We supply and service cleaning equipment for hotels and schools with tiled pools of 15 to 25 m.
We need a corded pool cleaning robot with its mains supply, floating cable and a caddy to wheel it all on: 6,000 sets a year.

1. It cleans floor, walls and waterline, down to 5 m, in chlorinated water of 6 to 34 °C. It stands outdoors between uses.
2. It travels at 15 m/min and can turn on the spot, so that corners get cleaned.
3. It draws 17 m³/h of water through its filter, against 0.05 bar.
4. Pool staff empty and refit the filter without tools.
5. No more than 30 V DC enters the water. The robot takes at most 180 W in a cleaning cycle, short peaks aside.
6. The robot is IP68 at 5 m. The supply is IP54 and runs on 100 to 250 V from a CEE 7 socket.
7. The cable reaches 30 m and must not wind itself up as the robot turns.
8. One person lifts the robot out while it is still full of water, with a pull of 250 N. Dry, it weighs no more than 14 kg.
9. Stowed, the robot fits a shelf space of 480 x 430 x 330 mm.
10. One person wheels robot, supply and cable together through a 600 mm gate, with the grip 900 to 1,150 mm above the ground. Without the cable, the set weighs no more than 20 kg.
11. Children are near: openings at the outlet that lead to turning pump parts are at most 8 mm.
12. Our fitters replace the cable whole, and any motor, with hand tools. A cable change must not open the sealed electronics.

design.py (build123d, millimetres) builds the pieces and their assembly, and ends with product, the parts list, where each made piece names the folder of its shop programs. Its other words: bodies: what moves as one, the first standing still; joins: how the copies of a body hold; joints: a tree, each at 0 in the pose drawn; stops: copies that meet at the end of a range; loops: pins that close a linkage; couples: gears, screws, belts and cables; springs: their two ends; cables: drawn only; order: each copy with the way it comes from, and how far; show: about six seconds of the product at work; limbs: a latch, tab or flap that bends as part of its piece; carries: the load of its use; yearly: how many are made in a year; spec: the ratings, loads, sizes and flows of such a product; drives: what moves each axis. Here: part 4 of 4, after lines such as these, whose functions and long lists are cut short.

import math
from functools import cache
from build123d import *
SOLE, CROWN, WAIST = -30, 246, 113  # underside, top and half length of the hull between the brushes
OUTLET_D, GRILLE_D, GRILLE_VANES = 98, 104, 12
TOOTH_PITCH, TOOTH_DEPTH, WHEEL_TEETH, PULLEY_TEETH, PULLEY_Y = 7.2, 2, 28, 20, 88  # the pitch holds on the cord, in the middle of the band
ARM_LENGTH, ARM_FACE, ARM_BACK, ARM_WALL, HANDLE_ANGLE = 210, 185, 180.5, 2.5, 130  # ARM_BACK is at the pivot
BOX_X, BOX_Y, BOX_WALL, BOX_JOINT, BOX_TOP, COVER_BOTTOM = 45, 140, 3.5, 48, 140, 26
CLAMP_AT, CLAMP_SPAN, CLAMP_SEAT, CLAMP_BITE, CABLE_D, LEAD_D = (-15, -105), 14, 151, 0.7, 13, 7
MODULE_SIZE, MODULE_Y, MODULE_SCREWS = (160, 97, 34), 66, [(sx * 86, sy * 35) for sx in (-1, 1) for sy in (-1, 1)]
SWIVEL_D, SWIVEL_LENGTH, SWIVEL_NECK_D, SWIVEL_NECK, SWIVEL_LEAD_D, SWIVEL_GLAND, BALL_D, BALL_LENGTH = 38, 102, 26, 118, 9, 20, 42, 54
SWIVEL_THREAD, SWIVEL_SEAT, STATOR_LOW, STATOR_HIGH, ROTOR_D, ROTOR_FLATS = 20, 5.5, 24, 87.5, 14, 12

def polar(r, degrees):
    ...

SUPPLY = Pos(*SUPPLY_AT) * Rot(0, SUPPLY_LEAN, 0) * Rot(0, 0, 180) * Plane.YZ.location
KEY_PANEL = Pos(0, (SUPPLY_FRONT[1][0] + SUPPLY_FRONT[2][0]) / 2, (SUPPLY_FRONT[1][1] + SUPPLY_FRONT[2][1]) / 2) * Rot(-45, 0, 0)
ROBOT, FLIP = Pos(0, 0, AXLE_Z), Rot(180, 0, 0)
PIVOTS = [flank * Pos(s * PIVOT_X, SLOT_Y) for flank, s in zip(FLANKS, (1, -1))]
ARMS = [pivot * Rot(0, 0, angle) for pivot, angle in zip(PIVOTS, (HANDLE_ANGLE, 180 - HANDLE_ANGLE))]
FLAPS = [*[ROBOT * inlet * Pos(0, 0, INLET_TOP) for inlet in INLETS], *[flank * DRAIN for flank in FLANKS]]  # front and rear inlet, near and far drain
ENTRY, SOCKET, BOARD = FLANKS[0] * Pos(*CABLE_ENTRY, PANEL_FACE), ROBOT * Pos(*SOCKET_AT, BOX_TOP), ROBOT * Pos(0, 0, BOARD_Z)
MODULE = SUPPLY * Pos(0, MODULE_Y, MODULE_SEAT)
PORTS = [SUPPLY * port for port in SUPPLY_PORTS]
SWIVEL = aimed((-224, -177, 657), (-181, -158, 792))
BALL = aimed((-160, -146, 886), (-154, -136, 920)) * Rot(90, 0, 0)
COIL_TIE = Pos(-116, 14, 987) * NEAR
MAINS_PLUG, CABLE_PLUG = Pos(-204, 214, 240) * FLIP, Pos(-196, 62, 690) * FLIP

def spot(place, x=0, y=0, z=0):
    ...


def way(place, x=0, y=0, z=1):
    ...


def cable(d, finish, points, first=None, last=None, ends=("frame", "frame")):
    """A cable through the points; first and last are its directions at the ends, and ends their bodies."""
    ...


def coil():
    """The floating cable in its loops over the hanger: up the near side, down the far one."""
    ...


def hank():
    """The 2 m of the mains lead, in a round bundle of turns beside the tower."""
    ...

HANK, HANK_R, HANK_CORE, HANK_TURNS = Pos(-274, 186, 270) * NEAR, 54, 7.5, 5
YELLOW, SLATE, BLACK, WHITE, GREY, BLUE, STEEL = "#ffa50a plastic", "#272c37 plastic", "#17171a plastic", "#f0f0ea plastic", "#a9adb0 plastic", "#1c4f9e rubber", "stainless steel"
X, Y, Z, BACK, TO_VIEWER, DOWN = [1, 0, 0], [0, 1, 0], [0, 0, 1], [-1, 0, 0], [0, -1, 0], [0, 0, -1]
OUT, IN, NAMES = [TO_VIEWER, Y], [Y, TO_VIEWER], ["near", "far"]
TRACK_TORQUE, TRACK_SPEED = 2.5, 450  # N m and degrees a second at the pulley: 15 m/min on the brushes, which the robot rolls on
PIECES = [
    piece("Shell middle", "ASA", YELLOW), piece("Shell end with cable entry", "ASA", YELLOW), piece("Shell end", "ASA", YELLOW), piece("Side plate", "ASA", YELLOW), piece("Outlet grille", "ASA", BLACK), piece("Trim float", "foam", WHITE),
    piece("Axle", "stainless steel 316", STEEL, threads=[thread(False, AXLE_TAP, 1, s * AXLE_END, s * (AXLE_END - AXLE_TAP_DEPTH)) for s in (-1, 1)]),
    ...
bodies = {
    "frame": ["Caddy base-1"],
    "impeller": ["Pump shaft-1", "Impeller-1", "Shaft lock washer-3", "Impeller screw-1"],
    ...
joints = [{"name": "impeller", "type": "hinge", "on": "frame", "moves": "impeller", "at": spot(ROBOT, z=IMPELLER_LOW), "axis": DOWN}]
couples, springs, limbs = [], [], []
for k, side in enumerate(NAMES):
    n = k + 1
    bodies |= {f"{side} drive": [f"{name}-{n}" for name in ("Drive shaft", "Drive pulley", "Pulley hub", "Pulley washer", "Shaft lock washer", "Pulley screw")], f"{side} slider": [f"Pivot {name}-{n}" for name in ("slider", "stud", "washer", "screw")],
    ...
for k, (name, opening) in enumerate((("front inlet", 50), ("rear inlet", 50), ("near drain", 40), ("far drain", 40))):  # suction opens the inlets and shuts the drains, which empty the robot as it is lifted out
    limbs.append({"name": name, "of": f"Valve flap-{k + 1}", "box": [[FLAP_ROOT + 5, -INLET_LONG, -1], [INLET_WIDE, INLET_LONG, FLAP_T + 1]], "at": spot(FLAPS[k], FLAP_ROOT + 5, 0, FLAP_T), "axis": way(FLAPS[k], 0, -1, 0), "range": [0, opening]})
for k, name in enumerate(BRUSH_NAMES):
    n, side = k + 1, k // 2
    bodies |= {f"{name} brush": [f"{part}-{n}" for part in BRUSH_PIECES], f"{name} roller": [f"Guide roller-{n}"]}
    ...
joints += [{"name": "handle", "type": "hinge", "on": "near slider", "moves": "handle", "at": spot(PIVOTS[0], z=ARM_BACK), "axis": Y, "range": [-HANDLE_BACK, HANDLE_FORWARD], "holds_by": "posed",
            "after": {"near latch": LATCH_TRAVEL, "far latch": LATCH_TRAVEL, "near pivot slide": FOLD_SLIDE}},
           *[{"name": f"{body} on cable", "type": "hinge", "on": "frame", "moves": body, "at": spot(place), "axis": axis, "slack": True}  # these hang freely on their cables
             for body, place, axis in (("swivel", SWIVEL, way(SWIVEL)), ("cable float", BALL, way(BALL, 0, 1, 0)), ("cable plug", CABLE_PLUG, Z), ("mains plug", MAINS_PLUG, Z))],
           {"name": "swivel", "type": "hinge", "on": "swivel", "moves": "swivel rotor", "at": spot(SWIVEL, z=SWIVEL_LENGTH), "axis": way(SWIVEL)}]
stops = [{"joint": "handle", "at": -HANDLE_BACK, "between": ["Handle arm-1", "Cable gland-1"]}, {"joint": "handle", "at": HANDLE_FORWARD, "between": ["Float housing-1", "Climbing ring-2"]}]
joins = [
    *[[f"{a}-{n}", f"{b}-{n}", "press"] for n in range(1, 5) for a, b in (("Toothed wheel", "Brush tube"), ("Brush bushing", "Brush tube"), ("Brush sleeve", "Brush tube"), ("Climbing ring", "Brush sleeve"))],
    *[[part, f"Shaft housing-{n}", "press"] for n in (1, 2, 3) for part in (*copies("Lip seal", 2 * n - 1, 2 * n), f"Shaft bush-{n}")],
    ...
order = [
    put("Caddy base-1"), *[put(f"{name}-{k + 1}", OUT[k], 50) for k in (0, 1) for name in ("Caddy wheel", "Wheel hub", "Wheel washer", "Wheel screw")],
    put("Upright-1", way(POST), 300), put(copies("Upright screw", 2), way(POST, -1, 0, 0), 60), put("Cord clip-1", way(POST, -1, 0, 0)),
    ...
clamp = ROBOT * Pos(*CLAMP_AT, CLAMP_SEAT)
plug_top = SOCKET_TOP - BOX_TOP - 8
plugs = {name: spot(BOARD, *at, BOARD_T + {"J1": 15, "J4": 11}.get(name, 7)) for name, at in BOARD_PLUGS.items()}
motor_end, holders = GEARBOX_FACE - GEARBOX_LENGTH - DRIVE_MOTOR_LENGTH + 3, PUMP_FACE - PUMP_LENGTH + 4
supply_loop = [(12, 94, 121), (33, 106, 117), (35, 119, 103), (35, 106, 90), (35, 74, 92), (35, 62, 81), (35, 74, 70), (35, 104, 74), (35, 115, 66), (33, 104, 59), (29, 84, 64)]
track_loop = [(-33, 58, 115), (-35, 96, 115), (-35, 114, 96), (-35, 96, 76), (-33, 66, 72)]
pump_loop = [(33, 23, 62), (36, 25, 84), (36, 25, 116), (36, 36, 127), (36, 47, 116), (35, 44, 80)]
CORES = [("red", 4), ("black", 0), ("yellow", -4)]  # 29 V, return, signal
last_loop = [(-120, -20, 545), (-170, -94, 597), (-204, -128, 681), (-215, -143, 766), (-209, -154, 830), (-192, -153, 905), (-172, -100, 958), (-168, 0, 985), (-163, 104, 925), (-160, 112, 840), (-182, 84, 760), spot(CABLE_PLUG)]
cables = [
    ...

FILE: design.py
    cable(SWIVEL_LEAD_D, "black rubber", [(-243, -192, 547), (-241, -187, 590), spot(SWIVEL, z=SWIVEL_SEAT - SWIVEL_GLAND), spot(SWIVEL, z=STATOR_LOW)], last=way(SWIVEL), ends=("frame", "swivel")),
    cable(SWIVEL_LEAD_D, "black rubber", [spot(SWIVEL, z=STATOR_HIGH + 9), spot(SWIVEL, z=SWIVEL_NECK + SWIVEL_GLAND), spot(BALL, y=-BALL_LENGTH / 2 - 26)], way(SWIVEL), way(BALL, 0, 1, 0), ends=("swivel rotor", "cable float")),
    cable(CABLE_D, "black rubber", [spot(BALL, y=-BALL_LENGTH / 2 - 26), spot(BALL, y=-BALL_LENGTH / 2)], ends=("cable float", "cable float")),  # the sleeve over the splice
    cable(CABLE_D, BLUE, [spot(BALL, y=-BALL_LENGTH / 2), spot(BALL, y=BALL_LENGTH / 2), (-150, -95, 965), *coil()[1:-3], *last_loop], way(BALL, 0, 1, 0), way(CABLE_PLUG), ends=("cable float", "cable plug")),
    cable(6, "#f4f4f4 fabric", [spot(COIL_TIE, *polar(36, angle)) for angle in range(0, 361, 45)], Z, Z),  # the tie round the coil
    cable(LEAD_D, BLUE, [spot(clamp, 22), spot(ROBOT, 56, -62, 153), spot(ROBOT, 62, 20, 160), spot(ROBOT, 52, 80, 185), spot(SOCKET, 22, 0, 66), spot(SOCKET, z=40), spot(SOCKET, z=plug_top)], X, DOWN),
    *[cable(2.2, f"{colour} rubber", [spot(SOCKET, dy, 0, -BOX_WALL - 6), *[spot(ROBOT, x + 0.6 * dy, y, z) for x, y, z in supply_loop], spot(Pos(plugs["J1"]), 0.6 * dy)], DOWN, DOWN) for colour, dy in CORES],
    *[cable(4, "grey rubber", [spot(ROBOT, -17.7, s * motor_end, PULLEY_Y + 17.7), *[spot(ROBOT, x, s * y, z) for x, y, z in track_loop], plugs[name]], [-1, 0, 1], DOWN) for s, name in ((-1, "J2"), (1, "J3"))],
    cable(2.4, "red rubber", [spot(ROBOT, 29, 6, holders), *[spot(ROBOT, x + 1.3, y, z) for x, y, z in pump_loop], spot(Pos(plugs["J4"]), y=2)], Y, DOWN),
    cable(2.4, "black rubber", [spot(ROBOT, -24, 6, holders), spot(ROBOT, -10, 22, holders), spot(ROBOT, 16, 20, holders), *[spot(ROBOT, x - 1.3, y, z) for x, y, z in pump_loop], spot(Pos(plugs["J4"]), y=-2)], Y, DOWN),
    cable(7, "black rubber", [spot(MODULE, -80, 34, 22), spot(PORTS[1], z=-12), spot(PORTS[1], z=24), (-326, 182, 398), (-327, 192, 370), (-312, 190, 345), (-280, 187, 333), *hank(), (-217, 201, 290), spot(MAINS_PLUG)], way(SUPPLY, -1, 0, 0), way(MAINS_PLUG), ("frame", "mains plug")),
    cable(2, "black rubber", [spot(HANK * Pos(0, -HANK_R), 0, *polar(HANK_CORE + 5, angle)) for angle in range(0, 361, 45)], TO_VIEWER, TO_VIEWER),  # the tie round the hank
    *[cable(2.2, f"{colour} rubber", [spot(MODULE, 80, 40 + dy, 22), spot(PORTS[0], 0, dy, -14)], way(SUPPLY, 1, 0, 0), way(PORTS[0])) for colour, dy in CORES],
    *[cable(1.2, "grey rubber", [spot(SUPPLY * Pos(KEY_PANEL.position), x, 0, -1), spot(SUPPLY, x, 140, 32), spot(MODULE, x, MODULE_SIZE[1] / 2, 16)], way(SUPPLY, z=-1), way(SUPPLY, 0, -1, 0)) for x in (48.5, 51.5)],  # the key panel's ribbon
]

product = {
    "name": "Corded tracked pool cleaning robot on its caddy",
    "yearly": 6000,
    "pieces": {name: entry for group in PIECES for name, entry in group.items()},
    "bodies": bodies, "joins": joins, "joints": joints, "couples": couples, "springs": springs, "limbs": limbs, "stops": stops,
    "loops": [{"between": ["handle", "far slider"], "at": spot(PIVOTS[1], z=ARM_BACK), "axis": Y}],
    "drives": [*[{"joint": f"{side} track", "by": [f"Drive gearmotor-{k + 1}", f"Drive shaft-{k + 1}"], "rated": TRACK_TORQUE, "peak": 2 * TRACK_TORQUE, "speed": TRACK_SPEED} for k, side in enumerate(NAMES)],
               {"joint": "impeller", "by": ["Pump motor-1", "Pump shaft-1"], "rated": 0.27, "peak": 0.6, "speed": 2800 * 6}],
    "cables": cables, "order": order,
    "carries": [{"on": ["Cable hanger-1"], "newtons": 35}],
    "show": [{"move": {"handle": 41, "impeller": 720, "front inlet": 50, "rear inlet": 50}, "seconds": 1.2},
             {"move": {"near track": 720, "far track": 720, "impeller": 3600}, "seconds": 1.8, "steady": True},
             {"move": {"near track": 1080, "far track": 360, "impeller": 5400, "swivel": 180}, "seconds": 1.2, "steady": True},
             {"move": {"near track": 360, "far track": -360, "impeller": 8280, "handle": 90}, "seconds": 1.8, "steady": True}],
    # volts, IP number and depth are the motor unit's; watts is the most that the robot draws in a cycle; the supply takes 100 to 250 V and is IP54
    "spec": {"grams": 17500, "volts": 29, "watts": 180, "ip": 68, "depth_m": 5, "celsius": [6, 34], "use": "outdoor, wet",
             "flows": [{"of": "water", "bar": 0.05, "in": spot(FLAPS[0], z=-10), "out": spot(ROBOT, *polar(26, 180 / GRILLE_VANES), CROWN - 2), "open": {"front inlet": 50, "rear inlet": 50}}],  # 17 m3/h, through the felt of the bag
             "loads": [{"on": "Crossbar-1", "newtons": 250, "way": way(ARMS[0], 1, 0, 0)},  # lifted out full of water
                       *[{"joint": f"{side} track", "newton_metres": TRACK_TORQUE} for side in NAMES]]},
}
